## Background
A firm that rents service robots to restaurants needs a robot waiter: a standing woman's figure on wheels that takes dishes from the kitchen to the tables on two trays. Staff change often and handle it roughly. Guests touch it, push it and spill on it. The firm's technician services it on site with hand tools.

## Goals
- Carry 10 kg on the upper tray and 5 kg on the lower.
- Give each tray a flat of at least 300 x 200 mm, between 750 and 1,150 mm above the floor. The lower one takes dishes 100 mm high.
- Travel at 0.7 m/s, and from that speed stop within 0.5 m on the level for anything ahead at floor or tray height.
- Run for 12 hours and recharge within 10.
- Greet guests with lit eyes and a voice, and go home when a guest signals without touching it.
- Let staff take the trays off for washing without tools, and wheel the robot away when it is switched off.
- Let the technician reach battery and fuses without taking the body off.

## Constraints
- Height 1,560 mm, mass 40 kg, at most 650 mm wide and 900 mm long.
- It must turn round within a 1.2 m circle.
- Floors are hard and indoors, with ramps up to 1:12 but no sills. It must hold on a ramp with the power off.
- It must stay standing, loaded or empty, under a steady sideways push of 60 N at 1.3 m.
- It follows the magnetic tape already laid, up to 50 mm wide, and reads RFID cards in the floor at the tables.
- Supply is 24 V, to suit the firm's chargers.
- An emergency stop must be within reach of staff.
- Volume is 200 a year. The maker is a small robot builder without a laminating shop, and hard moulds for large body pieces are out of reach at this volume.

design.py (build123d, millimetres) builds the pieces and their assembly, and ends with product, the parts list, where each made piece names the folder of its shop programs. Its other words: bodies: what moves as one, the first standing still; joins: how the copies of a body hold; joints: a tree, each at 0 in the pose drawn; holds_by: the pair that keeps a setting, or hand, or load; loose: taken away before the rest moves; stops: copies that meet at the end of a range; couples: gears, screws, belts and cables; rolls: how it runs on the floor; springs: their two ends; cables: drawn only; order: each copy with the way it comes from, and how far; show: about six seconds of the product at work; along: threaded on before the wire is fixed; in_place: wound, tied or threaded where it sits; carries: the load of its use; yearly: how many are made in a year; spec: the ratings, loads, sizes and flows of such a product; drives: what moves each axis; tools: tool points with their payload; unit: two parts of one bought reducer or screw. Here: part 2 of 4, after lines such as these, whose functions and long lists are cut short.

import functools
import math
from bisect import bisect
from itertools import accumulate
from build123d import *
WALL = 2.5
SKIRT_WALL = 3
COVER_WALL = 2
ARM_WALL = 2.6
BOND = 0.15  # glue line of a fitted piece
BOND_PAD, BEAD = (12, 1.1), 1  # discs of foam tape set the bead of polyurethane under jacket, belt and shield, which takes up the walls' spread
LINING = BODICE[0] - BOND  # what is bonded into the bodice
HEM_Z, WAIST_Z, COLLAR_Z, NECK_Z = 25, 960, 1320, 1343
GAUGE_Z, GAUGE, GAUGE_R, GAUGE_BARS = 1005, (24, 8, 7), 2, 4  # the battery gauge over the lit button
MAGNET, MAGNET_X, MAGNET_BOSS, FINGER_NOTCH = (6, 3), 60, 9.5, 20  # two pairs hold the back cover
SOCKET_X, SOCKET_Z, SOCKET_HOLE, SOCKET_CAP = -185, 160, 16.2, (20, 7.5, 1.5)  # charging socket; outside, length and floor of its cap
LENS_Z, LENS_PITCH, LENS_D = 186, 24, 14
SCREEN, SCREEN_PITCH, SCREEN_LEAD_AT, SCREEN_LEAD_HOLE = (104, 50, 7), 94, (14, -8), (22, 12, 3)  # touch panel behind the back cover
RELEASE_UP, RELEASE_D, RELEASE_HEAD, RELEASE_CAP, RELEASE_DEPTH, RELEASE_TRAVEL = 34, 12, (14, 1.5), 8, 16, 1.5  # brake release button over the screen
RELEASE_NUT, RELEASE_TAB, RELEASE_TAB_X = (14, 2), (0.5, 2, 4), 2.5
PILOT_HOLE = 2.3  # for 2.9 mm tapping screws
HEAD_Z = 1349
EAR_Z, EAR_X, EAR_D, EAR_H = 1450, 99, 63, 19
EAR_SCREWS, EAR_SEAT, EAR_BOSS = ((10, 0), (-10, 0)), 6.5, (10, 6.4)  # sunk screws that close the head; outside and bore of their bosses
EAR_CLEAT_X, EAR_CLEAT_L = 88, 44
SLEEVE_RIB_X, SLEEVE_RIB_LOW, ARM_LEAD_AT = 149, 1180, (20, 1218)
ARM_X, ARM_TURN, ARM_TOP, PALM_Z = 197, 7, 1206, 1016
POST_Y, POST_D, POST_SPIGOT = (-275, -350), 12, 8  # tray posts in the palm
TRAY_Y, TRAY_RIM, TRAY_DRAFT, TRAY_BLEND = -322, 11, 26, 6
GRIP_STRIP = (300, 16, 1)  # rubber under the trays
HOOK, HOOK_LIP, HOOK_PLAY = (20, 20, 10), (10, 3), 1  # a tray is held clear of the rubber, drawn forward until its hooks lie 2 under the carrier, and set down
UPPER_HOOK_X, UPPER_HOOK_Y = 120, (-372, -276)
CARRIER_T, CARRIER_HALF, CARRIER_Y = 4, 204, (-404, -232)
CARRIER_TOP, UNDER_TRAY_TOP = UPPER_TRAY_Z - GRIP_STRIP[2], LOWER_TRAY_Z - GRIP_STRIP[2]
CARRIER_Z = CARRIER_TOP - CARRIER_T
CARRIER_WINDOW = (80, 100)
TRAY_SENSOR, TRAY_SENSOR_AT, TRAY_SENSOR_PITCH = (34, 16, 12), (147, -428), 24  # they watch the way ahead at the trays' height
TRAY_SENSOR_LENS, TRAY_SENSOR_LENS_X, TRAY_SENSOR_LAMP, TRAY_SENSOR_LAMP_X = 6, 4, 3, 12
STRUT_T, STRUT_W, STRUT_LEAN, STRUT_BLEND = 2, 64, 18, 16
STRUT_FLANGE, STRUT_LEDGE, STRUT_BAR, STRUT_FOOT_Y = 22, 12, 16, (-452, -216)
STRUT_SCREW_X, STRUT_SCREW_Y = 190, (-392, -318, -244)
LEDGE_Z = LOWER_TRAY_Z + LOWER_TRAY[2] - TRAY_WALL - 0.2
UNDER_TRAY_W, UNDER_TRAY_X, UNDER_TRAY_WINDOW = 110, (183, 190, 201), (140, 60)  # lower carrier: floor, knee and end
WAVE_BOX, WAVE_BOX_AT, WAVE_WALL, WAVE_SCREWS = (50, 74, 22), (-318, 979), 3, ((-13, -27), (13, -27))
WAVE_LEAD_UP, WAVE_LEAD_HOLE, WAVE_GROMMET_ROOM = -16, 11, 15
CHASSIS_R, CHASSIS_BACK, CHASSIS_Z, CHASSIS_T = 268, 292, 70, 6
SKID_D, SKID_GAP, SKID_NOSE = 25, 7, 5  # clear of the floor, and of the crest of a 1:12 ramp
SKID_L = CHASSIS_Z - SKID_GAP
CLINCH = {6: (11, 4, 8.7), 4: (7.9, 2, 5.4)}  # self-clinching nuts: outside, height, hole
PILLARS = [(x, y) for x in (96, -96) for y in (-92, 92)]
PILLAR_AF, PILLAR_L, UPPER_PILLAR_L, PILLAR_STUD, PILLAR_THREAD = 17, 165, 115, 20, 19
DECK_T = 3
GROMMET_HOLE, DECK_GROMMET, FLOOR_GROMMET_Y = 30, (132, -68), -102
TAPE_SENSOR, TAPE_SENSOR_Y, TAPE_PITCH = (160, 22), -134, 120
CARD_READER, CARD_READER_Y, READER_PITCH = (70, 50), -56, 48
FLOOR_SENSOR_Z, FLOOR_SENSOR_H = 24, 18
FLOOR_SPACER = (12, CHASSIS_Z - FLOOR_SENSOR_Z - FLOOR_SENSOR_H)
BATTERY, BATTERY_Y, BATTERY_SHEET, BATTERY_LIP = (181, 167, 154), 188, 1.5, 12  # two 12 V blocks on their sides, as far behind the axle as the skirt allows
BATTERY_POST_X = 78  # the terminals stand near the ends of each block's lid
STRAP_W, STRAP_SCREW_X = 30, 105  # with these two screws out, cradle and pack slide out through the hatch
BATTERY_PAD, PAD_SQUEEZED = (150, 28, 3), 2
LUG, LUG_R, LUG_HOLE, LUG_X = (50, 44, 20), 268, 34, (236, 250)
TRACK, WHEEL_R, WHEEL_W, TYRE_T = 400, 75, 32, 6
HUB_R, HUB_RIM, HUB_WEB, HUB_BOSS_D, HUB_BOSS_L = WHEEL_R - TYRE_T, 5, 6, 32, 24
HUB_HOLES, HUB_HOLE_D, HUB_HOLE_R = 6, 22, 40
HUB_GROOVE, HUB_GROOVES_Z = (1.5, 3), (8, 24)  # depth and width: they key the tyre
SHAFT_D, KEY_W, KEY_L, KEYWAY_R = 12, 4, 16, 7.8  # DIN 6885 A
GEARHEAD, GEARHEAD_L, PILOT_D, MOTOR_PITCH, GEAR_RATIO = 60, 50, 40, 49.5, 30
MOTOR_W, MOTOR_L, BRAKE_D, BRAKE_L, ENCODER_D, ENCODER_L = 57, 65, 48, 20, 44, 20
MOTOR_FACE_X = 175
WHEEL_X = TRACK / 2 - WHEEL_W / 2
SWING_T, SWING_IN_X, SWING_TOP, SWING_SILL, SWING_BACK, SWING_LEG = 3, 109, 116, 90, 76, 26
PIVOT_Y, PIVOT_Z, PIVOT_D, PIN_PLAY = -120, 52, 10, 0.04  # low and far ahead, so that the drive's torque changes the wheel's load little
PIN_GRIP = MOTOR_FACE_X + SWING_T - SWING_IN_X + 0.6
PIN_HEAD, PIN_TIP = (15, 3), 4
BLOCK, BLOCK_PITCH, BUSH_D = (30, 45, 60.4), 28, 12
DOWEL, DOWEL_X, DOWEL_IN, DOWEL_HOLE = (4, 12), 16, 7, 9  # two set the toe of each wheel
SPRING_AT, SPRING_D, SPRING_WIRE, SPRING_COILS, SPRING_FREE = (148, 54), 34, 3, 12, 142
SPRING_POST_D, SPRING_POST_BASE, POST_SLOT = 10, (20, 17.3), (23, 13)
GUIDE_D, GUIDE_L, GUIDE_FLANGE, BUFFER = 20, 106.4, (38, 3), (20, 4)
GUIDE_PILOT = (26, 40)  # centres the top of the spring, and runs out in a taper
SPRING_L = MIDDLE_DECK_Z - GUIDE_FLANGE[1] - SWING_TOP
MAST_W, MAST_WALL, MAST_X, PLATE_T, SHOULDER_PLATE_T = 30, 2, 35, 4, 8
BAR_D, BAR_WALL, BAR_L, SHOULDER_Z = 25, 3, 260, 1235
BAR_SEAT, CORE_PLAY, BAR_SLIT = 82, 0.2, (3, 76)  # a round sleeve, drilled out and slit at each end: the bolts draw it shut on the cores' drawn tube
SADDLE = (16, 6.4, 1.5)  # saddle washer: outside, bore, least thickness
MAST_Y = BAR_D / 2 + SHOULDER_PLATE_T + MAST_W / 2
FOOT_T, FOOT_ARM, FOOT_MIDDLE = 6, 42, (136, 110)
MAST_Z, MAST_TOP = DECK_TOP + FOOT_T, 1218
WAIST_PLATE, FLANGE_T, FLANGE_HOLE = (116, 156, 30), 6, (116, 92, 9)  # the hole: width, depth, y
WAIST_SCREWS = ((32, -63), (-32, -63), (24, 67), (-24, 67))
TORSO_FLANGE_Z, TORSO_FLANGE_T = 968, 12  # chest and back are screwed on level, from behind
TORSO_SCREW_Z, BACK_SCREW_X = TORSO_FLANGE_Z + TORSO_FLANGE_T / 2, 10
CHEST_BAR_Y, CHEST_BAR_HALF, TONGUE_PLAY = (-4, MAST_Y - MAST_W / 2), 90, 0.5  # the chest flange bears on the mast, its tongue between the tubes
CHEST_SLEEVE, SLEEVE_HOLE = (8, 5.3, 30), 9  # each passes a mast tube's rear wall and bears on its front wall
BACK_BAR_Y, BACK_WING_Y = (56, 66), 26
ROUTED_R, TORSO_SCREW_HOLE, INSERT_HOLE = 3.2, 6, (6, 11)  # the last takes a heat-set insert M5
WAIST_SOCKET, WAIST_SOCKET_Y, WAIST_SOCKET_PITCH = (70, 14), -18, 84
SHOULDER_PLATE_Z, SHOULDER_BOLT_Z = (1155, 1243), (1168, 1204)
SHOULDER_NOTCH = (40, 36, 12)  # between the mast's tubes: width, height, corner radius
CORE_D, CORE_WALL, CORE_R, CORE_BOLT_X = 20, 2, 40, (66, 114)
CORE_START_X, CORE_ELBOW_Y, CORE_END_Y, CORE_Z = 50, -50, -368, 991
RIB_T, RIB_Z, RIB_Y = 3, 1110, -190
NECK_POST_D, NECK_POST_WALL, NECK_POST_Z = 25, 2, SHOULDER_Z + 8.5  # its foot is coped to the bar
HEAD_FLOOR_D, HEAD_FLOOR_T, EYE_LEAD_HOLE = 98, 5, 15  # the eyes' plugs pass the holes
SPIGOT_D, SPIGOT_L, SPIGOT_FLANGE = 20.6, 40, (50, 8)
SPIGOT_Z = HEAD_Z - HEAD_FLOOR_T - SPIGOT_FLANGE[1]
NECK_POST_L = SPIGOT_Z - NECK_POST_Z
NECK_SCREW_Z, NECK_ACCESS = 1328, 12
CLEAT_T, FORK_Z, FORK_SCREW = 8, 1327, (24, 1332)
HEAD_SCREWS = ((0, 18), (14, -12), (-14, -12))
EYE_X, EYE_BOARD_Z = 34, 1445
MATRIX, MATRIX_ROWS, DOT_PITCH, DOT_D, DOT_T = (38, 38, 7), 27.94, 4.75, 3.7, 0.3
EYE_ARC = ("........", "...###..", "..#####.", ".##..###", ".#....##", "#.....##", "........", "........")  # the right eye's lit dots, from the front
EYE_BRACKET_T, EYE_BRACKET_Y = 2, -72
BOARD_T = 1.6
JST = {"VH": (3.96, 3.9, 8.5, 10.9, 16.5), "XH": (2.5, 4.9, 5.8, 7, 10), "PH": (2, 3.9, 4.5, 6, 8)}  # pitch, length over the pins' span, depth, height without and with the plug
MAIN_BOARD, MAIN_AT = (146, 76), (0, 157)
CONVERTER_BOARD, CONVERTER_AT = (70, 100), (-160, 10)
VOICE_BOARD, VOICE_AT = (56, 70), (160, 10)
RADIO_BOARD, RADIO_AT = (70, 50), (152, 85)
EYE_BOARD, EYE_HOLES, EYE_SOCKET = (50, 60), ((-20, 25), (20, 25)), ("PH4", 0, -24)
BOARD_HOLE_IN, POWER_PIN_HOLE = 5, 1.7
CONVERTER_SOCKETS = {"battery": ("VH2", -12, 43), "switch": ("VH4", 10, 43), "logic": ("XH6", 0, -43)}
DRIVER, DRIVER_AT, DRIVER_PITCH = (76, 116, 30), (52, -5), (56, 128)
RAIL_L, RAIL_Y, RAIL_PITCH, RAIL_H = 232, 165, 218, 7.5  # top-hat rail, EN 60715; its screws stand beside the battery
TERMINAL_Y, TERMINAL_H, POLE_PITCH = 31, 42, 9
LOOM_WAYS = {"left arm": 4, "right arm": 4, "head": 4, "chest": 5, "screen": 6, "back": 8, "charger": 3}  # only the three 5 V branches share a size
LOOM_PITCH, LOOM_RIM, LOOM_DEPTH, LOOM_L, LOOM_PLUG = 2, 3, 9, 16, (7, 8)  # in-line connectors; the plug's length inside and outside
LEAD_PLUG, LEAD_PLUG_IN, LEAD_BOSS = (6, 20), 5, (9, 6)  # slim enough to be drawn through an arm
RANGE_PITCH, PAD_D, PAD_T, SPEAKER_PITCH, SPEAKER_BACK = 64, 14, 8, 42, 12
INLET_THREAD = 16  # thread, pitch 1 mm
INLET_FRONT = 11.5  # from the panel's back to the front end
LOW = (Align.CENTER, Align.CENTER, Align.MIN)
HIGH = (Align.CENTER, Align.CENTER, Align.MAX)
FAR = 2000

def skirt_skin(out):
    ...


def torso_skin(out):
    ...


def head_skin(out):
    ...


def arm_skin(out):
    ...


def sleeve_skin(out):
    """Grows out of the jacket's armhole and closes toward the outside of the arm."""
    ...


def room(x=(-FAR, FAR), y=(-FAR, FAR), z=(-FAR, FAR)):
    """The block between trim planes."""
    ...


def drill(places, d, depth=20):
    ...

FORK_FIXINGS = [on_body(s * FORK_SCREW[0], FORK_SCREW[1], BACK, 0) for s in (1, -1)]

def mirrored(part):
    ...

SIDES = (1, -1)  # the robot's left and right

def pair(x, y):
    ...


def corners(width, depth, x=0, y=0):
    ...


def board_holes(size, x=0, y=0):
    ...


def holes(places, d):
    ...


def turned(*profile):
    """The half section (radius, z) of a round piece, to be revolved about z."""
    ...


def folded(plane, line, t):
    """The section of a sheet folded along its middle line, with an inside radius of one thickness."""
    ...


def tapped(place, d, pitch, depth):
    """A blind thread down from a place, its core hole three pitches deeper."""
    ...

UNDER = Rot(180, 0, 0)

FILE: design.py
def pillar(length):
    top = length + PILLAR_STUD
    with BuildPart() as part:
        with BuildSketch():
            RegularPolygon(PILLAR_AF / 2, 6, major_radius=False)
        extrude(amount=length)
        revolve(turned((0, length), (3.1, length), (3.1, length + 2.5), (4, length + 2.5), (4, top - 1), (3, top), (0, top)), Axis.Z)  # M8 stud
        tapped(UNDER, 8, 1.25, PILLAR_THREAD)
    return part.part


def make_pillar():
    return pillar(PILLAR_L)


def make_upper_pillar():
    return pillar(UPPER_PILLAR_L)


def make_skid():
    r = SKID_D / 2
    with BuildPart() as skid:
        revolve(turned((0, 0), (r, 0), (r, SKID_L - SKID_NOSE), (r - SKID_NOSE, SKID_L), (0, SKID_L)), Axis.Z)
        tapped(UNDER, 8, 1.25, PILLAR_THREAD)
    return skid.part


SWING_LOW = PIVOT_Z - SWING_LEG / 2
SWING_LINE = ((MOTOR_FACE_X + SWING_T / 2, SWING_LOW), (MOTOR_FACE_X + SWING_T / 2, SWING_TOP - SWING_T / 2),
              (SWING_IN_X + SWING_T / 2, SWING_TOP - SWING_T / 2), (SWING_IN_X + SWING_T / 2, SWING_LOW))


def make_swing_arm_left():
    front, heel, half = PIVOT_Y - SWING_LEG / 2, PIVOT_Y + SWING_LEG / 2, GEARHEAD / 2 + SWING_T
    with BuildPart() as arm:
        extrude(folded(Plane.XZ, SWING_LINE, SWING_T), amount=-front, both=True)
        with BuildSketch(Plane.YZ) as side:
            Polygon((front, FAR), (front, SWING_LOW), (heel, SWING_LOW), (heel, SWING_SILL), (-half, SWING_SILL), (-half, WHEEL_R - half), (half, WHEEL_R - half),
                    (half, SWING_SILL - 5), (SWING_BACK, SWING_SILL + 9), (SWING_BACK, FAR), align=None)
            fillet(side.vertices().filter_by_position(Axis.Y, 0, SWING_TOP), 5)
            holes([(0, WHEEL_R)], PILOT_D + 0.3)
            holes(corners(MOTOR_PITCH, MOTOR_PITCH, 0, WHEEL_R), 5.5)
            holes([(PIVOT_Y, PIVOT_Z)], PIVOT_D)
        extrude(amount=FAR, both=True, mode=Mode.INTERSECT)
        add(room(x=(0, SWING_IN_X + 3 * SWING_T), y=(-GEARHEAD * 0.75, FAR)), mode=Mode.SUBTRACT)  # the inner cheek ends before the motor
        with BuildSketch():
            with Locations(SPRING_AT):
                SlotOverall(*POST_SLOT, rotation=90)
        extrude(amount=FAR, mode=Mode.SUBTRACT)
    return arm.part


def make_swing_arm_right():
    return mirrored(make_swing_arm_left())


BLOCK_SOLE = CHASSIS_Z - PIVOT_Z  # the block's bore lies along z, its sole toward +x


def make_pivot_block():
    with BuildPart() as block:
        with Locations((BLOCK_SOLE - BLOCK[0] / 2, 0)):
            Box(*BLOCK)
        Hole(BUSH_D / 2)
        chamfer(block.edges().filter_by(GeomType.CIRCLE), 0.5)
        for side in SIDES:
            tapped(Location((BLOCK_SOLE, side * BLOCK_PITCH / 2, 0), (0, 90, 0)), 6, 1, 15)
            drill([Location((BLOCK_SOLE, side * BLOCK_PITCH / 2, side * DOWEL_X), (0, 90, 0))], DOWEL[0], 2 * DOWEL_HOLE)
    return block.part


def make_pivot_pin():
    r, tip = (PIVOT_D - PIN_PLAY) / 2, PIN_GRIP + PIN_TIP
    with BuildPart() as pin:
        revolve(turned((0, -PIN_HEAD[1]), (PIN_HEAD[0] / 2, -PIN_HEAD[1]), (PIN_HEAD[0] / 2, 0), (r, 0), (r, PIN_GRIP),
                       (4, PIN_GRIP), (4, PIN_GRIP + 1.05), (r, PIN_GRIP + 1.05), (r, tip - 0.8), (r - 0.8, tip), (0, tip)), Axis.Z)  # groove for DIN 6799 8
    return pin.part


def make_spring_post():
    r, (base, shoulder) = SPRING_POST_D / 2, SPRING_POST_BASE
    with BuildPart() as post:
        revolve(turned((0, 0), (base / 2, 0), (base / 2, shoulder), (r, shoulder), (r, PILLAR_L - 0.5), (r - 0.5, PILLAR_L), (0, PILLAR_L)), Axis.Z)
        tapped(UNDER, 6, 1, 15)
        tapped(Pos(0, 0, PILLAR_L), 5, 0.8, 12)
    return post.part


def make_spring_guide():
    r, bore, (flange, t), (pilot, length) = GUIDE_D / 2, SPRING_POST_D / 2 + 0.1, GUIDE_FLANGE, GUIDE_PILOT
    with BuildPart() as guide:
        revolve(turned((bore, 0), (flange / 2, 0), (flange / 2, t), (pilot / 2, t), (pilot / 2, length / 2), (r, length),
                       (r, GUIDE_L - 0.5), (r - 0.5, GUIDE_L), (bore, GUIDE_L)), Axis.Z)
    return guide.part


def ring(outer, inner, height):
    with BuildPart() as part:
        with BuildSketch():
            Circle(outer / 2)
            Circle(inner / 2, mode=Mode.SUBTRACT)
        extrude(amount=height)
    return part.part


def make_spring():
    return ring(SPRING_D, SPRING_D - 2 * SPRING_WIRE, SPRING_L)


def make_buffer_ring():
    return ring(BUFFER[0], SPRING_POST_D - 0.6, BUFFER[1])


def make_wheel_washer():
    return ring(22, 5.5, SWING_T)


def make_sensor_spacer():
    return ring(FLOOR_SPACER[0], 4.5, FLOOR_SPACER[1])


def make_screw_pad():
    return ring(PAD_D, PILOT_HOLE, PAD_T)


def hub_grooves():
    with BuildSketch(Plane.XZ) as grooves:
        with Locations(*[(HUB_R - HUB_GROOVE[0] / 2, z) for z in HUB_GROOVES_Z]):
            Rectangle(*HUB_GROOVE)
    return grooves.sketch


def make_wheel_hub():
    r, boss, rim = SHAFT_D / 2, HUB_BOSS_D / 2, HUB_R - HUB_RIM
    with BuildPart() as hub:
        revolve(turned((r, 0.5), (r + 0.5, 0), (HUB_R, 0), (HUB_R, WHEEL_W), (rim, WHEEL_W), (rim, HUB_WEB), (boss, HUB_WEB), (boss, HUB_BOSS_L), (r, HUB_BOSS_L)), Axis.Z)
        revolve(hub_grooves(), Axis.Z, mode=Mode.SUBTRACT)
        with PolarLocations(HUB_HOLE_R, HUB_HOLES):
            Hole(HUB_HOLE_D / 2)
        add(room(x=(0, KEYWAY_R), y=(-KEY_W / 2, KEY_W / 2)), mode=Mode.SUBTRACT)
    return hub.part


def make_tyre():
    with BuildPart() as tyre:
        with BuildSketch(Plane.XZ):
            with BuildLine():
                tread = ThreePointArc((WHEEL_R - 2, 0), (WHEEL_R, WHEEL_W / 2), (WHEEL_R - 2, WHEEL_W))
                Polyline(tread @ 1, (HUB_R, WHEEL_W), (HUB_R, 0), tread @ 0)
            make_face()
        revolve(axis=Axis.Z)
        revolve(hub_grooves(), Axis.Z)
    return tyre.part


CRADLE_HALF = (BATTERY[1] + BATTERY_SHEET) / 2 + 0.4
CRADLE_LINE = ((-CRADLE_HALF, BATTERY_LIP), (-CRADLE_HALF, BATTERY_SHEET / 2), (CRADLE_HALF, BATTERY_SHEET / 2), (CRADLE_HALF, BATTERY_LIP))
STRAP_LEG, STRAP_END = BATTERY[0] / 2 + BATTERY_SHEET, STRAP_SCREW_X + 10
STRAP_HALF = ((STRAP_LEG, BATTERY[2] + PAD_SQUEEZED + BATTERY_SHEET / 2), (STRAP_LEG, BATTERY_SHEET / 2), (STRAP_END, BATTERY_SHEET / 2))
STRAP_LINE = (*((-x, z) for x, z in STRAP_HALF[::-1]), *STRAP_HALF)


def make_battery_cradle():
    with BuildPart() as cradle:
        extrude(folded(Plane.YZ, CRADLE_LINE, BATTERY_SHEET), amount=BATTERY[0] / 2, both=True)
        with BuildSketch():
            RectangleRounded(2 * STRAP_END, STRAP_W, 4)
            holes(pair(STRAP_SCREW_X, 0), 4.5)
        extrude(amount=BATTERY_SHEET)
    return cradle.part


def make_battery_strap():
    with BuildPart() as strap:
        extrude(folded(Plane.XZ, STRAP_LINE, BATTERY_SHEET), amount=STRAP_W / 2, both=True)
        drill(pair(STRAP_SCREW_X, 0), 5)
    return strap.part


def strip(length, width, thickness):
    with BuildPart() as part:
        with BuildSketch():
            RectangleRounded(length, width, 3)
        extrude(amount=thickness)
    return part.part


def make_battery_pad():
    return strip(*BATTERY_PAD)


def make_skirt_lug():
    with BuildPart() as lug:  # its face on y = 0 is bonded to the skirt
        with BuildSketch() as outline:
            with Locations((0, LUG[1] / 2)):
                Trapezoid(LUG[0], LUG[1], 75)
            with Locations((0, LUG_R)):
                Circle(LUG_R, mode=Mode.INTERSECT)
            fillet(outline.vertices().group_by(Axis.Y)[-1], 8)
        extrude(amount=LUG[2])
        with Locations((0, LUG_HOLE)):
            Cylinder(INSERT_HOLE[0] / 2, INSERT_HOLE[1], align=LOW, mode=Mode.SUBTRACT)
    return lug.part


# ======== Mast, shoulders and neck

MAST_TUBES = pair(MAST_X, MAST_Y)
SHOULDER_BOLTS = [p for z in SHOULDER_BOLT_Z for p in pair(MAST_X, z)]
CORE_BOLTS = [side * x for side in SIDES for x in CORE_BOLT_X]
WAIST_SOCKET_SCREWS = pair(WAIST_SOCKET_PITCH / 2, WAIST_SOCKET_Y)
FLANGE_INSERTS = pair(MAST_X, CHEST_BAR_Y[1]) + pair(BACK_SCREW_X, BACK_BAR_Y[0])
TO_FRONT, TO_BACK = Rot(90, 0, 0), Rot(-90, 0, 0)
ARMS = [Location((side * ARM_X, 0, 0), (0, 0, -side * ARM_TURN)) for side in SIDES]


def in_arm(side, x, y, z):
    return (ARMS[side < 0] * Pos(side * x, y, z)).position


CORE_LINE = (Vector(CORE_START_X, 0, SHOULDER_Z), in_arm(1, 0, 0, SHOULDER_Z), in_arm(1, 0, CORE_ELBOW_Y, CORE_Z), in_arm(1, 0, CORE_END_Y, CORE_Z))
TRAY_POSTS = [tuple(in_arm(side, 0, y, 0))[:2] for side in SIDES for y in POST_Y]


def core_y(z):
    return CORE_ELBOW_Y * (SHOULDER_Z - z) / (SHOULDER_Z - CORE_Z)


def make_mast_foot():
    with BuildPart() as foot:
        with BuildSketch():
            with Locations((0, MAST_Y / 2)):
                RectangleRounded(*FOOT_MIDDLE, 10)
            for x, y in pair(*PILLARS[1]):
                SlotCenterPoint((0, 0), (x, y), FOOT_ARM)
            holes(PILLARS, 9)
        extrude(amount=FOOT_T)
    return foot.part


def square_tube(width, wall, length):
    with BuildPart() as tube:
        with BuildSketch():
            RectangleRounded(width, width, 1.5 * wall)
            RectangleRounded(width - 2 * wall, width - 2 * wall, wall / 2, mode=Mode.SUBTRACT)
        extrude(amount=length)
    return tube.part


def make_mast_tube():
    with BuildPart() as tube:
        add(square_tube(MAST_W, MAST_WALL, MAST_TOP - MAST_Z))
        drill([Pos(0, 0, z - MAST_Z) * TO_FRONT for z in SHOULDER_BOLT_Z], 6.6, FAR)
        drill([Pos(0, 0, TORSO_SCREW_Z - MAST_Z) * TO_FRONT], TORSO_SCREW_HOLE, FAR)
        drill([Pos(0, MAST_W / 2, TORSO_SCREW_Z - MAST_Z) * TO_FRONT], SLEEVE_HOLE)
    return tube.part


def make_waist_plate():
    with BuildPart() as plate:
        with BuildSketch():
            RectangleRounded(*WAIST_PLATE)
            with Locations(*MAST_TUBES):
                RectangleRounded(MAST_W + 0.3, MAST_W + 0.3, 3, mode=Mode.SUBTRACT)
            with Locations((0, WAIST_SOCKET_Y)):
                RectangleRounded(WAIST_SOCKET[0] + 1, WAIST_SOCKET[1] + 1, 1, mode=Mode.SUBTRACT)
            holes(WAIST_SCREWS, 6)  # M6
            holes(WAIST_SOCKET_SCREWS, 3)  # M3
        extrude(amount=PLATE_T)
    return plate.part


def level_section(skin, z):
    cut = (skin & room(z=(z, FAR))).faces().sort_by(Axis.Z)[0]
    return Face(Pos(0, 0, -z) * cut.outer_wire())


def make_waist_flange():
    with BuildPart() as flange:
        with BuildSketch():
            add(level_section(skirt_skin(-SKIRT_WALL - BOND), WAIST_Z))
            with Locations((0, FLANGE_HOLE[2])):
                RectangleRounded(*FLANGE_HOLE[:2], 8, mode=Mode.SUBTRACT)
            holes(WAIST_SCREWS, 7)
        extrude(amount=FLANGE_T)
    return flange.part


def make_chest_flange():
    (front, back), tongue, tip = CHEST_BAR_Y, MAST_X - MAST_W / 2 - TONGUE_PLAY, BACK_BAR_Y[0]
    half = ((MAST_X + MAST_W / 2, front), (MAST_X + MAST_W / 2, -FAR), (FAR, -FAR), (FAR, front), (CHEST_BAR_HALF, front), (CHEST_BAR_HALF, back), (tongue, back), (tongue, tip))
    with BuildPart() as flange:
        with BuildSketch() as outline:
            Polygon(*half, *[(-x, y) for x, y in half[::-1]], align=None)
            fillet(outline.vertices(), ROUTED_R)
            add(level_section(torso_skin(LINING), TORSO_SCREW_Z), mode=Mode.INTERSECT)
        extrude(amount=TORSO_FLANGE_T, dir=(0, 0, 1))
        drill(standing(FLANGE_INSERTS, TORSO_FLANGE_T / 2, TO_BACK), INSERT_HOLE[0], 2 * INSERT_HOLE[1])
    return flange.part


def make_back_flange():
    with BuildPart() as flange:
        with BuildSketch():
            with Locations((0, (BACK_WING_Y + BACK_BAR_Y[1]) / 2)):
                Rectangle(FAR, BACK_BAR_Y[1] - BACK_WING_Y)
            RectangleRounded(2 * MAST_X + MAST_W + 8, 2 * BACK_BAR_Y[0], ROUTED_R, mode=Mode.SUBTRACT)
            add(level_section(torso_skin(LINING), TORSO_SCREW_Z), mode=Mode.INTERSECT)
        extrude(amount=TORSO_FLANGE_T, dir=(0, 0, 1))
        drill(standing(FLANGE_INSERTS[2:], TORSO_FLANGE_T / 2, TO_BACK), TORSO_SCREW_HOLE, FAR)
    return flange.part


def make_neck_fork():
    with BuildPart() as fork:
        with BuildSketch():
            add(level_section(torso_skin(LINING), FORK_Z + CLEAT_T))
            SlotCenterPoint((0, FAR / 4), (0, 0), NECK_POST_D + 0.8, mode=Mode.SUBTRACT)
            for side in SIDES:  # for the eyes' leads
                SlotCenterPoint((side * FAR / 4, 0), (side * (EYE_X - 1), 0), EYE_LEAD_HOLE, mode=Mode.SUBTRACT)
        extrude(amount=CLEAT_T)
        drill([Pos(0, 0, -FORK_Z) * place for place in FORK_FIXINGS], PILOT_HOLE, 24)
    return fork.part


def make_shoulder_plate():
    low, high = SHOULDER_PLATE_Z
    with BuildPart() as plate:
        with BuildSketch():
            RectangleRounded(2 * MAST_X + MAST_W, high - low, 5, align=(Align.CENTER, Align.MIN))
            RectangleRounded(SHOULDER_NOTCH[0], 2 * SHOULDER_NOTCH[1], SHOULDER_NOTCH[2], mode=Mode.SUBTRACT)
            holes([(x, z - low) for x, z in SHOULDER_BOLTS], 7)
        extrude(amount=SHOULDER_PLATE_T)
    return plate.part


def make_shoulder_bar():
    seat, (width, length) = (CORE_D + CORE_PLAY) / 2, BAR_SLIT
    with BuildPart() as bar:
        add(ring(BAR_D, BAR_D - 2 * BAR_WALL, BAR_L))
        drill([Pos(0, 0, BAR_L / 2 + x) * TO_FRONT for x in CORE_BOLTS], 6.2, FAR)
        with Locations(UNDER, Pos(0, 0, BAR_L)):
            CounterSinkHole(seat, seat + 0.5, BAR_SEAT, counter_sink_angle=90)
        with BuildSketch(Plane.YZ), Locations((0, 0), (0, BAR_L)):
            SlotOverall(2 * length, width, rotation=90)
        extrude(amount=BAR_D, mode=Mode.SUBTRACT)
    return bar.part


def make_neck_post():
    with BuildPart() as post:
        add(ring(NECK_POST_D, NECK_POST_D - 2 * NECK_POST_WALL, NECK_POST_L))
        drill([Pos(0, NECK_POST_D / 2, NECK_POST_L + NECK_SCREW_Z - SPIGOT_Z) * TO_BACK], 5.5)
        drill([Location((0, 0, SHOULDER_Z - NECK_POST_Z), (0, 90, 0))], BAR_D, FAR)
    return post.part


def make_arm_core_left():
    with BuildPart() as core:
        with BuildLine():
            FilletPolyline(*CORE_LINE, radius=CORE_R)
        with BuildSketch(Plane(CORE_LINE[0], z_dir=(1, 0, 0))):
            Circle(CORE_D / 2)
            Circle(CORE_D / 2 - CORE_WALL, mode=Mode.SUBTRACT)
        sweep()
        drill([Pos(x, 0, SHOULDER_Z) * TO_FRONT for x in CORE_BOLT_X], 6.2, 2 * CORE_D)
        drill([(x, y, CORE_Z + CORE_D / 2) for x, y in TRAY_POSTS[:2]], POST_SPIGOT + 0.2, CORE_D / 2)
    return core.part


def make_arm_core_right():
    return mirrored(make_arm_core_left())


POST_L = CARRIER_Z - CORE_Z - CORE_D / 2


def make_tray_post():
    r, spigot = POST_D / 2, POST_SPIGOT / 2
    with BuildPart() as post:
        revolve(turned((0, 0), (r, 0), (r, POST_L), (spigot, POST_L), (spigot, POST_L + 3.5), (spigot - 0.5, POST_L + 4), (0, POST_L + 4)), Axis.Z)
        tapped(UNDER, 4, 0.7, 10)
    return post.part


UPPER_RIB = Plane((0, core_y(RIB_Z), RIB_Z), (1, 0, 0), (0, -CORE_ELBOW_Y, SHOULDER_Z - CORE_Z))
FOREARM_RIB = Plane((0, RIB_Y, CORE_Z), (1, 0, 0), (0, 1, 0))

def arm_rib(plane, play):
    """Half a former between the core and a shell, with a notch for a lead."""
    inside = plane.to_local_coords(arm_skin(-ARM_WALL - play)) & room(x=(0.2, 60), y=(-60, 60), z=(0, RIB_T))
    with BuildPart() as rib:
        with BuildSketch():
            add(inside.faces().sort_by(Axis.Z)[0])
            Circle(CORE_D / 2 + 0.1, mode=Mode.SUBTRACT)
            SlotOverall(CORE_D + 18, 7, mode=Mode.SUBTRACT)
        extrude(amount=RIB_T)
    return rib.part


def make_upper_arm_rib():
    return arm_rib(UPPER_RIB, 2 * BOND)


def make_forearm_rib():
    return arm_rib(FOREARM_RIB, BOND)


SLEEVE_RIB = Plane.YZ.offset(SLEEVE_RIB_X)


def make_sleeve_rib():
    with BuildPart() as rib:
        with BuildSketch():
            add(level_section(SLEEVE_RIB.to_local_coords(sleeve_skin(-COVER_WALL - BOND)), CLEAT_T))
            Rectangle(FAR, 2 * SLEEVE_RIB_LOW, mode=Mode.SUBTRACT)
            holes([(0, SHOULDER_Z)], CORE_D + 2 * BOND)
            holes([ARM_LEAD_AT], 14)
        extrude(amount=CLEAT_T)
    return rib.part


def make_ear_cleat():
    with BuildPart() as cleat:
        with BuildSketch():
            add(level_section(head_skin(-WALL - BOND), EAR_Z - CLEAT_T / 2))
            with Locations((EAR_CLEAT_X, 0)):
                Rectangle(FAR, EAR_CLEAT_L, align=(Align.MIN, Align.CENTER), mode=Mode.INTERSECT)
        extrude(amount=CLEAT_T)
        drill([Location((EAR_X, y, CLEAT_T / 2), (0, 90, 0)) for y, _ in EAR_SCREWS], PILOT_HOLE, FAR)
    return cleat.part


def make_neck_spigot():
    r, (flange, t) = SPIGOT_D / 2, SPIGOT_FLANGE
    with BuildPart() as spigot:
        revolve(turned((0, -SPIGOT_L), (r - 1, -SPIGOT_L), (r, 1 - SPIGOT_L), (r, 0), (flange / 2, 0), (flange / 2, t), (0, t)), Axis.Z)
        drill(HEAD_SCREWS, 4)  # M4
        tapped(Pos(0, r, NECK_SCREW_Z - SPIGOT_Z) * TO_BACK, 5, 0.8, 12)
    return spigot.part


def make_head_floor():
    with BuildPart() as floor:
        with BuildSketch():
            Circle(HEAD_FLOOR_D / 2)
            holes(HEAD_SCREWS, 5)
            holes(pair(EYE_X - 1, 0), EYE_LEAD_HOLE)
        extrude(amount=HEAD_FLOOR_T)
    return floor.part


EYE_SCREWS = [(side * EYE_X + x, EYE_BOARD_Z + z) for side in SIDES for x, z in EYE_HOLES]
EYE_KNEE_Y, EYE_UPRIGHT_Y = -28, EYE_BRACKET_Y + EYE_BRACKET_T / 2
EYE_LINE = ((26, EYE_BRACKET_T / 2), (EYE_KNEE_Y, EYE_BRACKET_T / 2), (EYE_UPRIGHT_Y, EYE_BRACKET_T / 2 + EYE_KNEE_Y - EYE_UPRIGHT_Y),
            (EYE_UPRIGHT_Y, EYE_SCREWS[0][1] - HEAD_Z + 8))


def make_eye_bracket():
    with BuildPart() as bracket:
        extrude(folded(Plane.YZ, EYE_LINE, EYE_BRACKET_T), amount=EYE_X + EYE_BOARD[0] / 2 + 2, both=True)
        for side in SIDES:
            add(room(x=(side * 22, side * FAR), z=(-1, EYE_LINE[-1][1] - 20)), mode=Mode.SUBTRACT)
        drill(HEAD_SCREWS, 4.5)
        drill([Pos(x, EYE_BRACKET_Y, z - HEAD_Z) * TO_FRONT for x, z in EYE_SCREWS], 3.4)
    return bracket.part


# ======== Tray frame

STRUT_SCREWS = [(side * STRUT_SCREW_X, y) for side in SIDES for y in STRUT_SCREW_Y]
TRAY_SENSOR_SCREWS = [(x + side * TRAY_SENSOR_PITCH / 2, y) for x, y in pair(*TRAY_SENSOR_AT) for side in SIDES]
UPPER_HOOKS = [p for y in UPPER_HOOK_Y for p in pair(UPPER_HOOK_X, y)]
LOWER_HOOKS = pair((UNDER_TRAY_WINDOW[0] + 30) / 2, TRAY_Y + (HOOK[1] - UNDER_TRAY_WINDOW[1]) / 2 + HOOK_PLAY)
HOOK_SLIDE = HOOK_LIP[0] + 1
STRUT_X = CARRIER_HALF - STRUT_T / 2
STRUT_LINE = ((CARRIER_HALF - STRUT_LEDGE, LEDGE_Z - STRUT_T / 2), (STRUT_X, LEDGE_Z - STRUT_T / 2),
              (STRUT_X, CARRIER_Z - STRUT_T / 2), (CARRIER_HALF - STRUT_FLANGE, CARRIER_Z - STRUT_T / 2))
WAVE_BOXES = [Pos(side * CARRIER_HALF, *WAVE_BOX_AT) * Rot(-STRUT_LEAN, 0, 0) * Plane((0, 0, 0), (0, side, 0), (side, 0, 0)).location for side in SIDES]


def make_tray_carrier():
    front, back = CARRIER_Y
    with BuildPart() as carrier:
        with BuildSketch():
            with Locations((0, (front + back) / 2)):
                RectangleRounded(2 * CARRIER_HALF, back - front, 3)
                with GridLocations(CARRIER_WINDOW[0] + 30, 0, 2, 1):
                    RectangleRounded(*CARRIER_WINDOW, 15, mode=Mode.SUBTRACT)
            with Locations(*pair(TRAY_SENSOR_AT[0], front)):  # tongues for the tray sensors
                RectangleRounded(TRAY_SENSOR[0] + 2, 2 * (front - TRAY_SENSOR_AT[1]) + TRAY_SENSOR[1], 3)
            with Locations(*[(x, y + HOOK_SLIDE / 2) for x, y in UPPER_HOOKS]):
                RectangleRounded(HOOK[0] + 2 * HOOK_PLAY, HOOK[1] + HOOK_SLIDE + 2 * HOOK_PLAY, 1, mode=Mode.SUBTRACT)
            holes(TRAY_SENSOR_SCREWS, 3)  # M3
        extrude(amount=CARRIER_T)
        with Locations(*[(x, y, CARRIER_T) for x, y in TRAY_POSTS + STRUT_SCREWS]):
            CounterSinkHole(2.25, 4.5, counter_sink_angle=90)
    return carrier.part


def make_strut_left():
    sole = LEDGE_Z - STRUT_T
    with BuildPart() as strut:
        extrude(folded(Plane.XZ, STRUT_LINE, STRUT_T), amount=FAR / 4, both=True)
        with BuildSketch(Plane.YZ) as side:
            with Locations(WAVE_BOX_AT):
                Rectangle(STRUT_W, FAR, rotation=-STRUT_LEAN)
            with Locations((0, (sole + CARRIER_Z) / 2)):
                Rectangle(FAR, CARRIER_Z - sole, mode=Mode.INTERSECT)
            for (front, back), z in ((CARRIER_Y, CARRIER_Z), (STRUT_FOOT_Y, sole)):
                with Locations(((front + back) / 2, z)):
                    RectangleRounded(back - front, 2 * STRUT_BAR, 4)
            legs = [e for e in side.edges().filter_by(GeomType.LINE) if e.bounding_box().size.Y > 2 * STRUT_BAR]
            fillet([v for e in legs for v in e.vertices()], STRUT_BLEND)
        extrude(amount=FAR, mode=Mode.INTERSECT)
        drill([(STRUT_SCREW_X, y, CARRIER_Z) for y in STRUT_SCREW_Y], 4.5)
        drill([WAVE_BOXES[0] * Pos(*p) for p in WAVE_SCREWS], 3.4)
        drill([WAVE_BOXES[0] * Pos(0, WAVE_LEAD_UP)], WAVE_LEAD_HOLE)
    return strut.part


def make_strut_right():
    return mirrored(make_strut_left())


UNDER_TRAY_HALF = tuple(zip(UNDER_TRAY_X, (UNDER_TRAY_TOP - STRUT_T / 2, *[LEDGE_Z - 1.5 * STRUT_T] * 2)))
UNDER_TRAY_LINE = (*((-x, z) for x, z in UNDER_TRAY_HALF[::-1]), *UNDER_TRAY_HALF)


def make_lower_carrier():
    with BuildPart() as carrier:
        extrude(folded(Plane.XZ, UNDER_TRAY_LINE, STRUT_T), amount=UNDER_TRAY_W / 2, both=True)
        with BuildSketch(), GridLocations(UNDER_TRAY_WINDOW[0] + 30, 0, 2, 1):
            RectangleRounded(*UNDER_TRAY_WINDOW, 15)
        extrude(amount=FAR, mode=Mode.SUBTRACT)
    return carrier.part


def make_grip_strip():
    return strip(*GRIP_STRIP)


WAVE_ROOM = (WAVE_BOX[0] - 8, WAVE_BOX[1] - 8, 4.5)
WAVE_FACE = (WAVE_BOX[0] - 4, WAVE_BOX[1] - 4, 4.5)


def make_hand_sensor_box():
    with BuildPart() as case:
        with BuildSketch():
            RectangleRounded(*WAVE_BOX[:2], 5)
        extrude(amount=WAVE_BOX[2])
        for size, floor in ((WAVE_ROOM, WAVE_WALL), (WAVE_FACE, WAVE_BOX[2] - COVER_WALL)):
            with BuildSketch(Plane.XY.offset(floor)):
                RectangleRounded(*size)
            extrude(amount=FAR, mode=Mode.SUBTRACT)
        drill(WAVE_SCREWS, 3.4)
        drill([(0, WAVE_LEAD_UP)], WAVE_GROMMET_ROOM)
    return case.part


def make_hand_sensor_window():
    with BuildPart() as window:
        with BuildSketch():
            RectangleRounded(WAVE_FACE[0] - 2 * BOND, WAVE_FACE[1] - 2 * BOND, WAVE_FACE[2])
        extrude(amount=COVER_WALL)
    return window.part


# ======== Circuit boards

def socket_pins(kind, x, y):
    pitch, ways = JST[kind[:2]][0], int(kind[2:])
    return [(x + pitch * (k - (ways - 1) / 2), y) for k in range(ways)]


def bare_board(size, places=None, power_sockets=()):
    with BuildPart() as board:
        with BuildSketch():
            Rectangle(*size)
            holes(places or board_holes(size), 3.2)
            for socket in power_sockets:
                holes(socket_pins(*socket), POWER_PIN_HOLE)
        extrude(amount=BOARD_T)
    return board.part


def make_main_board():
    return bare_board(MAIN_BOARD)


def make_converter_board():
    return bare_board(CONVERTER_BOARD, power_sockets=[CONVERTER_SOCKETS[name] for name in ("battery", "switch")])


def make_voice_board():
    return bare_board(VOICE_BOARD)


def make_radio_board():
    return bare_board(RADIO_BOARD)


def make_eye_board():
    return bare_board(EYE_BOARD, EYE_HOLES)


# ======== Bought units

SHAFT_SHOULDER = WHEEL_X - MOTOR_FACE_X  # the gearmotor's face is z = 0, its shaft points to +z
MOTOR_END = -GEARHEAD_L - MOTOR_L
BRAKE_END = MOTOR_END - BRAKE_L
MOTOR_LEAD, BRAKE_LEAD, ENCODER_LEAD = (0, MOTOR_W / 2 + 6, MOTOR_END + 16), (0, BRAKE_D / 2 + 5, MOTOR_END - BRAKE_L / 2), (0, ENCODER_D / 2 + 5, BRAKE_END - ENCODER_L / 2)


def make_gearhead():
    with BuildPart() as case:
        with BuildSketch():
            RectangleRounded(GEARHEAD, GEARHEAD, 4)
        extrude(amount=-GEARHEAD_L)
        Cylinder(PILOT_D / 2, 2.5, align=LOW)
        chamfer(case.edges().group_by(Axis.Z)[-1], 0.5)
        revolve(turned((0, 3), (8.55, 3), (8.55, -21.9), (23, -21.9), (23, -44.1), (6, -44.1), (6, -GEARHEAD_L), (0, -GEARHEAD_L)), Axis.Z, mode=Mode.SUBTRACT)
        drill(corners(MOTOR_PITCH, MOTOR_PITCH), 5, 24)  # M5
    return case.part


def make_gearhead_output():
    r, tip = SHAFT_D / 2 - 0.01, SHAFT_SHOULDER + HUB_BOSS_L - 0.5
    with BuildPart() as shaft:  # with its planet carrier
        revolve(turned((0, tip), (r - 0.5, tip), (r, tip - 0.5), (r, SHAFT_SHOULDER), (8.5, SHAFT_SHOULDER), (8.5, -22), (22, -22), (22, -44), (4.5, -44), (4.5, -30), (0, -30)), Axis.Z)
        with Locations(KEY_AT):
            add(make_key(), mode=Mode.SUBTRACT)
        drill([(0, 0, tip)], 5, 24)  # M5
    return shaft.part


KEY_AT = Location((SHAFT_D / 2 - 2.5, 0, SHAFT_SHOULDER + HUB_BOSS_L / 2), (0, 90, 0))


def make_key():
    with BuildPart() as key:
        with BuildSketch():
            SlotOverall(KEY_L, KEY_W)
        extrude(amount=KEY_W)
    return key.part


def make_motor_stator():
    with BuildPart() as case:
        with Locations((0, 0, MOTOR_END)):
            Box(MOTOR_W, MOTOR_W, MOTOR_L, align=LOW)
        chamfer(case.edges().filter_by(Axis.Z), 6)
        with Locations(MOTOR_LEAD):
            Box(16, 8, 12, align=(Align.CENTER, Align.MAX, Align.CENTER))
        drill([(0, 0, MOTOR_END + MOTOR_L / 2)], 29, MOTOR_L - 20)
        Hole(4.03)
    return case.part


def make_motor_rotor():
    with BuildPart() as rotor:
        with Locations((0, 0, BRAKE_END - 12)):
            Cylinder(4, MOTOR_L + BRAKE_L + 31, align=LOW)  # from the encoder's disc to the sun gear
        with Locations((0, 0, MOTOR_END + MOTOR_L / 2)):
            Cylinder(14, MOTOR_L - 20.2)
    return rotor.part


def make_motor_brake():
    with BuildPart() as brake:
        with Locations((0, 0, MOTOR_END)):
            Cylinder(BRAKE_D / 2, BRAKE_L, align=HIGH)
        with Locations(BRAKE_LEAD):
            Box(10, 8, 8, align=(Align.CENTER, Align.MAX, Align.CENTER))
        Hole(4.5)
    return brake.part


def make_encoder():
    with BuildPart() as encoder:
        with Locations((0, 0, BRAKE_END)):
            Cylinder(ENCODER_D / 2, ENCODER_L, align=HIGH)
        fillet(encoder.edges().group_by(Axis.Z)[0], 3)
        with Locations(ENCODER_LEAD):
            Box(14, 8, 8, align=(Align.CENTER, Align.MAX, Align.CENTER))
        drill([(0, 0, BRAKE_END)], 9, 26)
    return encoder.part


BATTERY_POSTS, BATTERY_POST = ((BATTERY_POST_X, 115), (-BATTERY_POST_X, 38)), (14, 6)  # plus and minus, under their boots


def make_battery():
    with BuildPart() as battery:
        Box(*BATTERY, align=LOW)
        fillet(battery.edges(), 3)
        with Locations(*[Pos(x, BATTERY[1] / 2, z) * TO_BACK for x, z in BATTERY_POSTS]):
            Cylinder(BATTERY_POST[0] / 2, BATTERY_POST[1], align=LOW)
    return battery.part


def make_servo_driver():
    width, length, height = DRIVER
    with BuildPart() as driver:
        with BuildSketch():
            RectangleRounded(width, DRIVER_PITCH[1] + 10, 3)
            holes(corners(*DRIVER_PITCH), 4.5)
        extrude(amount=3)
        Box(*DRIVER, align=LOW)
        with Locations(*[(side * x, 0, height) for side in SIDES for x in (14, 20, 26, 32)]):
            Box(3.5, length, 16, mode=Mode.SUBTRACT)  # cooling fins
        with Locations((0, 0, height)), GridLocations(0, 26, 1, 4):
            Box(10, 22, 8, align=LOW)  # keyed plugs: signal, encoder, motor, supply
    return driver.part


def make_rail():
    line = ((-17.5, RAIL_H - 0.5), (-13, RAIL_H - 0.5), (-13, 0.5), (13, 0.5), (13, RAIL_H - 0.5), (17.5, RAIL_H - 0.5))
    with BuildPart() as rail:
        extrude(folded(Plane.YZ, line, 1), amount=RAIL_L / 2, both=True)
        drill(pair(RAIL_PITCH / 2, 0), 4.5)
    return rail.part


def rail_unit(width, height):
    """A housing that clips over the rail's lips, with terminals on both shoulders."""
    with BuildPart() as unit:
        add(room((-width / 2, width / 2), (-40, 40), (RAIL_H - 4, TERMINAL_H)))
        add(room((-width / 2, width / 2), (-22, 22), (TERMINAL_H, height)))
        add(room(y=(-17.55, 17.55), z=(RAIL_H - 1, RAIL_H)), mode=Mode.SUBTRACT)
        add(room(y=(-16, 16), z=(0, RAIL_H)), mode=Mode.SUBTRACT)
    return unit.part


def make_breaker():
    with BuildPart() as breaker:
        add(rail_unit(18, 68))
        with Locations(Location((0, 4, 70), (-30, 0, 0))):
            Box(12, 6, 18)  # lever
    return breaker.part


def make_fuse_holder():
    return rail_unit(18, 62)


def make_branch_fuse():
    return rail_unit(18, 62)


def make_charge_diode():
    return rail_unit(18, 48)


def make_stop_relay():
    return rail_unit(28, 76)


def make_precharge_resistor():
    return rail_unit(12, 56)


def make_brake_relay():
    return rail_unit(12, 68)


def make_terminal_block():
    return rail_unit(28, 48)


def potted(width, depth, height, pitch, hole):
    with BuildPart() as module:
        with BuildSketch():
            RectangleRounded(width, depth, 2)
            holes(pair(pitch / 2, 0), hole)
        extrude(amount=height)
    return module.part


def make_tape_sensor():
    return potted(*TAPE_SENSOR, FLOOR_SENSOR_H, TAPE_PITCH, 4.5)


def make_card_reader():
    return potted(*CARD_READER, FLOOR_SENSOR_H, READER_PITCH, 4.5)


def lead_socket(mouth):
    """A keyed socket in a boss that ends at mouth."""
    with Locations(mouth):
        Cylinder(LEAD_BOSS[0] / 2, LEAD_BOSS[1], align=HIGH)
        Cylinder(LEAD_PLUG[0] / 2, LEAD_PLUG_IN, align=HIGH, mode=Mode.SUBTRACT)


TRAY_SENSOR_MOUTH = Location((-TRAY_SENSOR[0] / 2 - LEAD_BOSS[1], 0, TRAY_SENSOR[2] / 2), (0, -90, 0))
HAND_SENSOR_MOUTH, SPEAKER_MOUTH = Pos(0, WAVE_LEAD_UP) * UNDER, Pos(0, 0, -32 - LEAD_BOSS[1]) * UNDER


def make_lead_plug():
    with BuildPart() as plug:
        with Locations((0, 0, -LEAD_PLUG_IN)):
            Cylinder(LEAD_PLUG[0] / 2, LEAD_PLUG[1], align=LOW)
        chamfer(plug.edges().filter_by(GeomType.CIRCLE), 0.5)
    return plug.part


def make_tray_sensor():
    with BuildPart() as sensor:
        add(potted(*TRAY_SENSOR, TRAY_SENSOR_PITCH, 3.4))
        drill(standing(pair(TRAY_SENSOR_LENS_X, -TRAY_SENSOR[1] / 2), TRAY_SENSOR[2] / 2, TO_FRONT), TRAY_SENSOR_LENS, 1.2)
        with Locations(Pos(TRAY_SENSOR_LAMP_X, -TRAY_SENSOR[1] / 2, TRAY_SENSOR[2] / 2) * TO_FRONT):
            Cylinder(TRAY_SENSOR_LAMP / 2, 1.6)
        lead_socket(TRAY_SENSOR_MOUTH)
    return sensor.part


RANGE_EARS = -SKIRT_WALL - 0.5 - PAD_T


def make_range_sensor():
    with BuildPart() as sensor:  # z = 0 is the skirt's face
        with BuildSketch(Plane.XY.offset(RANGE_EARS)):
            SlotCenterToCenter(RANGE_PITCH, PAD_D, rotation=90)
            holes([(0, side * RANGE_PITCH / 2) for side in SIDES], 3.4)
        extrude(amount=-2.5)
        add(room((-13, 13), (-23, 23), (-24, -5)))
        with Locations((0, 0, -0.8)), GridLocations(0, LENS_PITCH, 1, 2):
            Cylinder(LENS_D / 2 - 0.4, 6, align=HIGH)
    return sensor.part


def make_hand_sensor():
    with BuildPart() as sensor:
        with BuildSketch():
            RectangleRounded(36, 64, 4)
        extrude(amount=14)
        drill(WAVE_SCREWS, 3, 14)  # M3
        lead_socket(HAND_SENSOR_MOUTH)
    return sensor.part


def make_touch_screen():
    with BuildPart() as screen:
        add(potted(*SCREEN, SCREEN_PITCH, 3.4))
        with Locations((0, 0, SCREEN[2])):
            Box(70, 42, 1, mode=Mode.SUBTRACT)
    return screen.part


def make_battery_gauge():
    width, height, depth = GAUGE
    with BuildPart() as gauge:
        with BuildSketch():
            RectangleRounded(width, height, GAUGE_R)
        extrude(amount=-depth)
        with GridLocations(width / (GAUGE_BARS + 1), 0, GAUGE_BARS, 1):
            Box(height / 2, height / 2, 2 * DOT_T, mode=Mode.SUBTRACT)
    return gauge.part


def make_release_body():
    with BuildPart() as body:
        Cylinder(RELEASE_HEAD[0] / 2, RELEASE_HEAD[1], align=LOW)
        chamfer(body.edges().sort_by(Axis.Z)[-1], 0.5)
        Cylinder(RELEASE_D / 2, RELEASE_DEPTH, align=HIGH)
        with Locations(*standing(pair(RELEASE_TAB_X, 0), -RELEASE_DEPTH)):
            Box(*RELEASE_TAB, align=HIGH)
        drill([(0, 0)], RELEASE_CAP + 0.2, 2 * RELEASE_TRAVEL + 0.2)
    return body.part


def make_release_cap():
    with BuildPart() as cap:
        Cylinder(RELEASE_CAP / 2, RELEASE_HEAD[1] + RELEASE_TRAVEL, align=LOW)
        fillet(cap.edges().sort_by(Axis.Z)[-1], 0.5)
    return cap.part


def make_release_nut():
    return nut(RELEASE_D, *RELEASE_NUT)


def make_cover_magnet():
    with BuildPart() as magnet:
        Cylinder(MAGNET[0] / 2, MAGNET[1], align=LOW)
    return magnet.part


def make_loudspeaker():
    with BuildPart() as speaker:
        with BuildSketch():
            RectangleRounded(50, 50, 4)
            holes(corners(SPEAKER_PITCH, SPEAKER_PITCH), 3.4)
        extrude(amount=-0.8)
        revolve(turned((0, 0), (23.4, 0), (22, -18), (19, -18), (19, -21), (20, -21), (20, -29), (19, -29), (19, -32), (0, -32)), Axis.Z)
        revolve(turned((0, 0), (21, 0), (8, -14), (0, -11)), Axis.Z, mode=Mode.SUBTRACT)  # cone
        lead_socket(SPEAKER_MOUTH)
    return speaker.part


def make_waist_socket():
    with BuildPart() as socket:
        add(potted(WAIST_SOCKET_PITCH + 10, WAIST_SOCKET[1] + 4, 2, WAIST_SOCKET_PITCH, 3.4))
        Box(*WAIST_SOCKET, 24)
        Box(WAIST_SOCKET[0] - 4, WAIST_SOCKET[1] - 4, 12, align=LOW, mode=Mode.SUBTRACT)
    return socket.part


def make_waist_plug():
    with BuildPart() as plug:
        Box(WAIST_SOCKET[0] - 4, WAIST_SOCKET[1] - 4, 12, align=LOW)
        with Locations((0, 0, 12)):
            Box(*WAIST_SOCKET, 10, align=LOW)
    return plug.part


def loom_socket(ways):
    width = ways * LOOM_PITCH + 2 * LOOM_RIM
    with BuildPart() as socket:  # its mouth on z = 0, its self-adhesive back toward -y
        Box(width, LOOM_DEPTH, LOOM_L, align=HIGH)
        Box(width - 2, LOOM_DEPTH - 2, LOOM_PLUG[0], align=HIGH, mode=Mode.SUBTRACT)
    return socket.part


def loom_plug(ways):
    width = ways * LOOM_PITCH + 2 * LOOM_RIM
    with BuildPart() as plug:
        Box(width - 2, LOOM_DEPTH - 2, LOOM_PLUG[0], align=HIGH)
        chamfer(plug.edges().group_by(Axis.Z)[0], 0.5)
        Box(width - 1, LOOM_DEPTH - 1, LOOM_PLUG[1], align=LOW)
    return plug.part


def make_loom_socket():
    return loom_socket(LOOM_WAYS["head"])


def make_loom_plug():
    return loom_plug(LOOM_WAYS["head"])


def make_chest_loom_socket():
    return loom_socket(LOOM_WAYS["chest"])


def make_chest_loom_plug():
    return loom_plug(LOOM_WAYS["chest"])


def make_screen_loom_socket():
    return loom_socket(LOOM_WAYS["screen"])


def make_screen_loom_plug():
    return loom_plug(LOOM_WAYS["screen"])


def make_back_loom_socket():
    return loom_socket(LOOM_WAYS["back"])


def make_back_loom_plug():
    return loom_plug(LOOM_WAYS["back"])


def make_charger_loom_socket():
    return loom_socket(LOOM_WAYS["charger"])


def make_charger_loom_plug():
    return loom_plug(LOOM_WAYS["charger"])


def dots(marks):
    return [(DOT_PITCH * (column - 3.5), DOT_PITCH * (3.5 - row)) for row, line in enumerate(EYE_ARC) for column, mark in enumerate(line) if mark in marks]


def make_eye_matrix():  # without its pins
    with BuildPart() as matrix:
        Box(*MATRIX, align=LOW)
        drill([(x, y, MATRIX[2]) for x, y in dots(".#")], DOT_D, 2 * DOT_T)
    return matrix.part


def make_eye_dots():
    with BuildPart() as lenses:
        with Locations(*dots("#")):
            Cylinder(DOT_D / 2, DOT_T)
    return lenses.part


def make_bond_pad():
    with BuildPart() as pad:
        Cylinder(BOND_PAD[0] / 2, BOND_PAD[1], align=LOW)
    return pad.part


def make_socket_cap():
    outside, length, floor = SOCKET_CAP
    with BuildPart() as cap:
        with Locations((0, 0, INLET_FRONT + floor)):
            Cylinder(outside / 2, length, align=HIGH)
        fillet(cap.edges().group_by(Axis.Z)[-1], 1)
        with Locations((0, 0, INLET_FRONT)):
            Cylinder(INLET_THREAD / 2 - 0.2, length, align=HIGH, mode=Mode.SUBTRACT)
    return cap.part


def board_connector(kind):
    pitch, ends, depth, height, mated = JST[kind[:2]]
    width = pitch * (int(kind[2:]) - 1) + ends
    with BuildPart() as connector:
        Box(width, depth, height, align=LOW)
        Box(width - 1.6, depth - 1.6, mated, align=LOW)
    return connector.part


def make_connector_vh2():
    return board_connector("VH2")


def make_connector_vh4():
    return board_connector("VH4")


def make_connector_xh2():
    return board_connector("XH2")


def make_connector_xh4():
    return board_connector("XH4")


def make_connector_xh5():
    return board_connector("XH5")


def make_connector_xh6():
    return board_connector("XH6")


def make_connector_xh7():
    return board_connector("XH7")


def make_connector_xh8():
    return board_connector("XH8")


def make_connector_ph2():
    return board_connector("PH2")


def make_connector_ph4():
    return board_connector("PH4")


def make_connector_ph6():
    return board_connector("PH6")


def grommet(panel, hole=GROMMET_HOLE, wall=3):
    r, bore = hole / 2, hole / 2 - wall
    with BuildPart() as part:
        revolve(turned((bore, -2), (r + wall / 3, -2), (r + 0.6 * wall, 0), (r, 0), (r, panel), (r + wall, panel), (r + wall, panel + 2), (bore, panel + 2)), Axis.Z)
    return part.part


def make_strut_grommet():
    return grommet(STRUT_T, WAVE_LEAD_HOLE, 1.5)


def make_deck_grommet():
    return grommet(DECK_T)


def make_chassis_grommet():
    return grommet(CHASSIS_T)


def make_pivot_bush():
    with BuildPart() as bush:
        revolve(turned((5.02, -9), (5.6, -9), (6, -8.2), (6, 0), (9, 0), (9, 1), (5.02, 1)), Axis.Z)
    return bush.part


def make_pivot_clip():
    with BuildPart() as clip:
        with BuildSketch():
            Circle(8)
            Circle(4, mode=Mode.SUBTRACT)
            Rectangle(10, 6.4, align=(Align.MIN, Align.CENTER), mode=Mode.SUBTRACT)
        extrude(amount=1)
    return clip.part


# ======== Fasteners

def screw(d, length, head, key):
    """head: its half section from the rim to the top; key: its socket across flats."""
    with BuildPart() as part:
        revolve(turned((0, -length), (0.4 * d, -length), (d / 2, 0.1 * d - length), (d / 2, min(0, head[0][1])), *head[head[0][1] < 0:], (0, head[-1][1])), Axis.Z)
        with BuildSketch(Plane.XY.offset(head[-1][1])):
            RegularPolygon(key / 2, 6, major_radius=False)
        extrude(amount=-0.4 * d, mode=Mode.SUBTRACT)
    return part.part


def cap_screw(d, length):
    r, key = {4: (3.5, 3), 6: (5, 5), 8: (6.5, 6)}[d]
    return screw(d, length, ((r, 0), (r, 0.9 * d), (0.9 * r, d)), key)


def button_screw(d, length):
    r, key = {3: (2.85, 2), 4: (3.8, 2.5), 5: (4.75, 3), 6: (5.25, 4)}[d]
    return screw(d, length, ((r, 0), (r, 0.08 * d), (0.9 * r, 0.22 * d), (0.48 * r, 0.55 * d)), key)


def tapping_screw(length):
    return screw(2.9, length, ((2.75, 0), (2.75, 1.4), (1.8, 2.4)), 1.8)


def nut(d, across_flats, height, collar=0):
    with BuildPart() as part:
        with BuildSketch():
            RegularPolygon(across_flats / 2, 6, major_radius=False)
        extrude(amount=height)
        Cylinder(0.46 * across_flats, height + collar, align=LOW)
        Hole(d / 2)
    return part.part


def make_pillar_screw():
    return cap_screw(8, 20)


def make_chassis_screw():
    return cap_screw(6, 16)


def make_floor_sensor_screw():
    return cap_screw(4, 55)


def make_shoulder_bolt():
    return cap_screw(6, 50)


def make_core_bolt():
    return cap_screw(6, 40)


def make_saddle_washer():
    outside, bore, least = SADDLE
    with BuildPart() as washer:  # the tube's axis is x
        add(ring(outside, bore, BAR_D / 2 + least))
        drill([Rot(0, 90, 0)], BAR_D, FAR)
    return washer.part


def make_castor_bolt():
    return button_screw(6, 16)


def make_waist_screw():
    return screw(6, 12, ((6.8, 0), (6.8, 1.2), (5, 1.2), (2.5, 3.3)), 4)


def make_chest_screw():
    return button_screw(5, 40)


def make_back_screw():
    return button_screw(5, 20)


def make_lug_screw():
    return button_screw(5, 16)


def make_strap_screw():
    return button_screw(4, 10)


def make_screw_m5():
    return button_screw(5, 12)


def make_screw_m4():
    return button_screw(4, 12)


def make_rail_screw():
    return button_screw(4, 8)


def make_screw_m3():
    return button_screw(3, 6)


def make_sensor_screw():
    return button_screw(3, 10)


def make_tray_sensor_screw():
    return button_screw(3, 16)


def make_carrier_screw():
    return screw(4, 12, ((2, -2.48), (4.48, 0)), 2.5)


def make_cover_screw():
    return tapping_screw(13)


def make_screen_screw():
    return tapping_screw(16)


def make_range_screw():
    return tapping_screw(9.5)


def make_speaker_screw():
    return tapping_screw(6.5)


def make_nut_m8():
    return nut(8, 13, 6.8, 2.4)


def make_nut_m6():
    return nut(6, 10, 5.2, 1.8)


def make_nut_m4():
    return nut(4, 7, 3.2, 1.8)


def make_nut_m3():
    return nut(3, 5.5, 2.4)


def clinch_nut(d):
    outside, height, shank = CLINCH[d]
    with BuildPart() as part:
        revolve(turned((d / 2, -0.9), (shank / 2, -0.9), (shank / 2, 0), (outside / 2, 0), (outside / 2, height), (d / 2, height)), Axis.Z)
    return part.part


def make_castor_nut():
    return clinch_nut(6)


def make_deck_nut():
    return clinch_nut(4)


def make_chest_sleeve():
    return ring(*CHEST_SLEEVE)


def make_dowel():
    with BuildPart() as dowel:
        Cylinder(DOWEL[0] / 2, DOWEL[1], align=LOW)
        chamfer(dowel.edges().filter_by(GeomType.CIRCLE), 0.4)
    return dowel.part


def make_lug_insert():
    return ring(6, 5, -8)
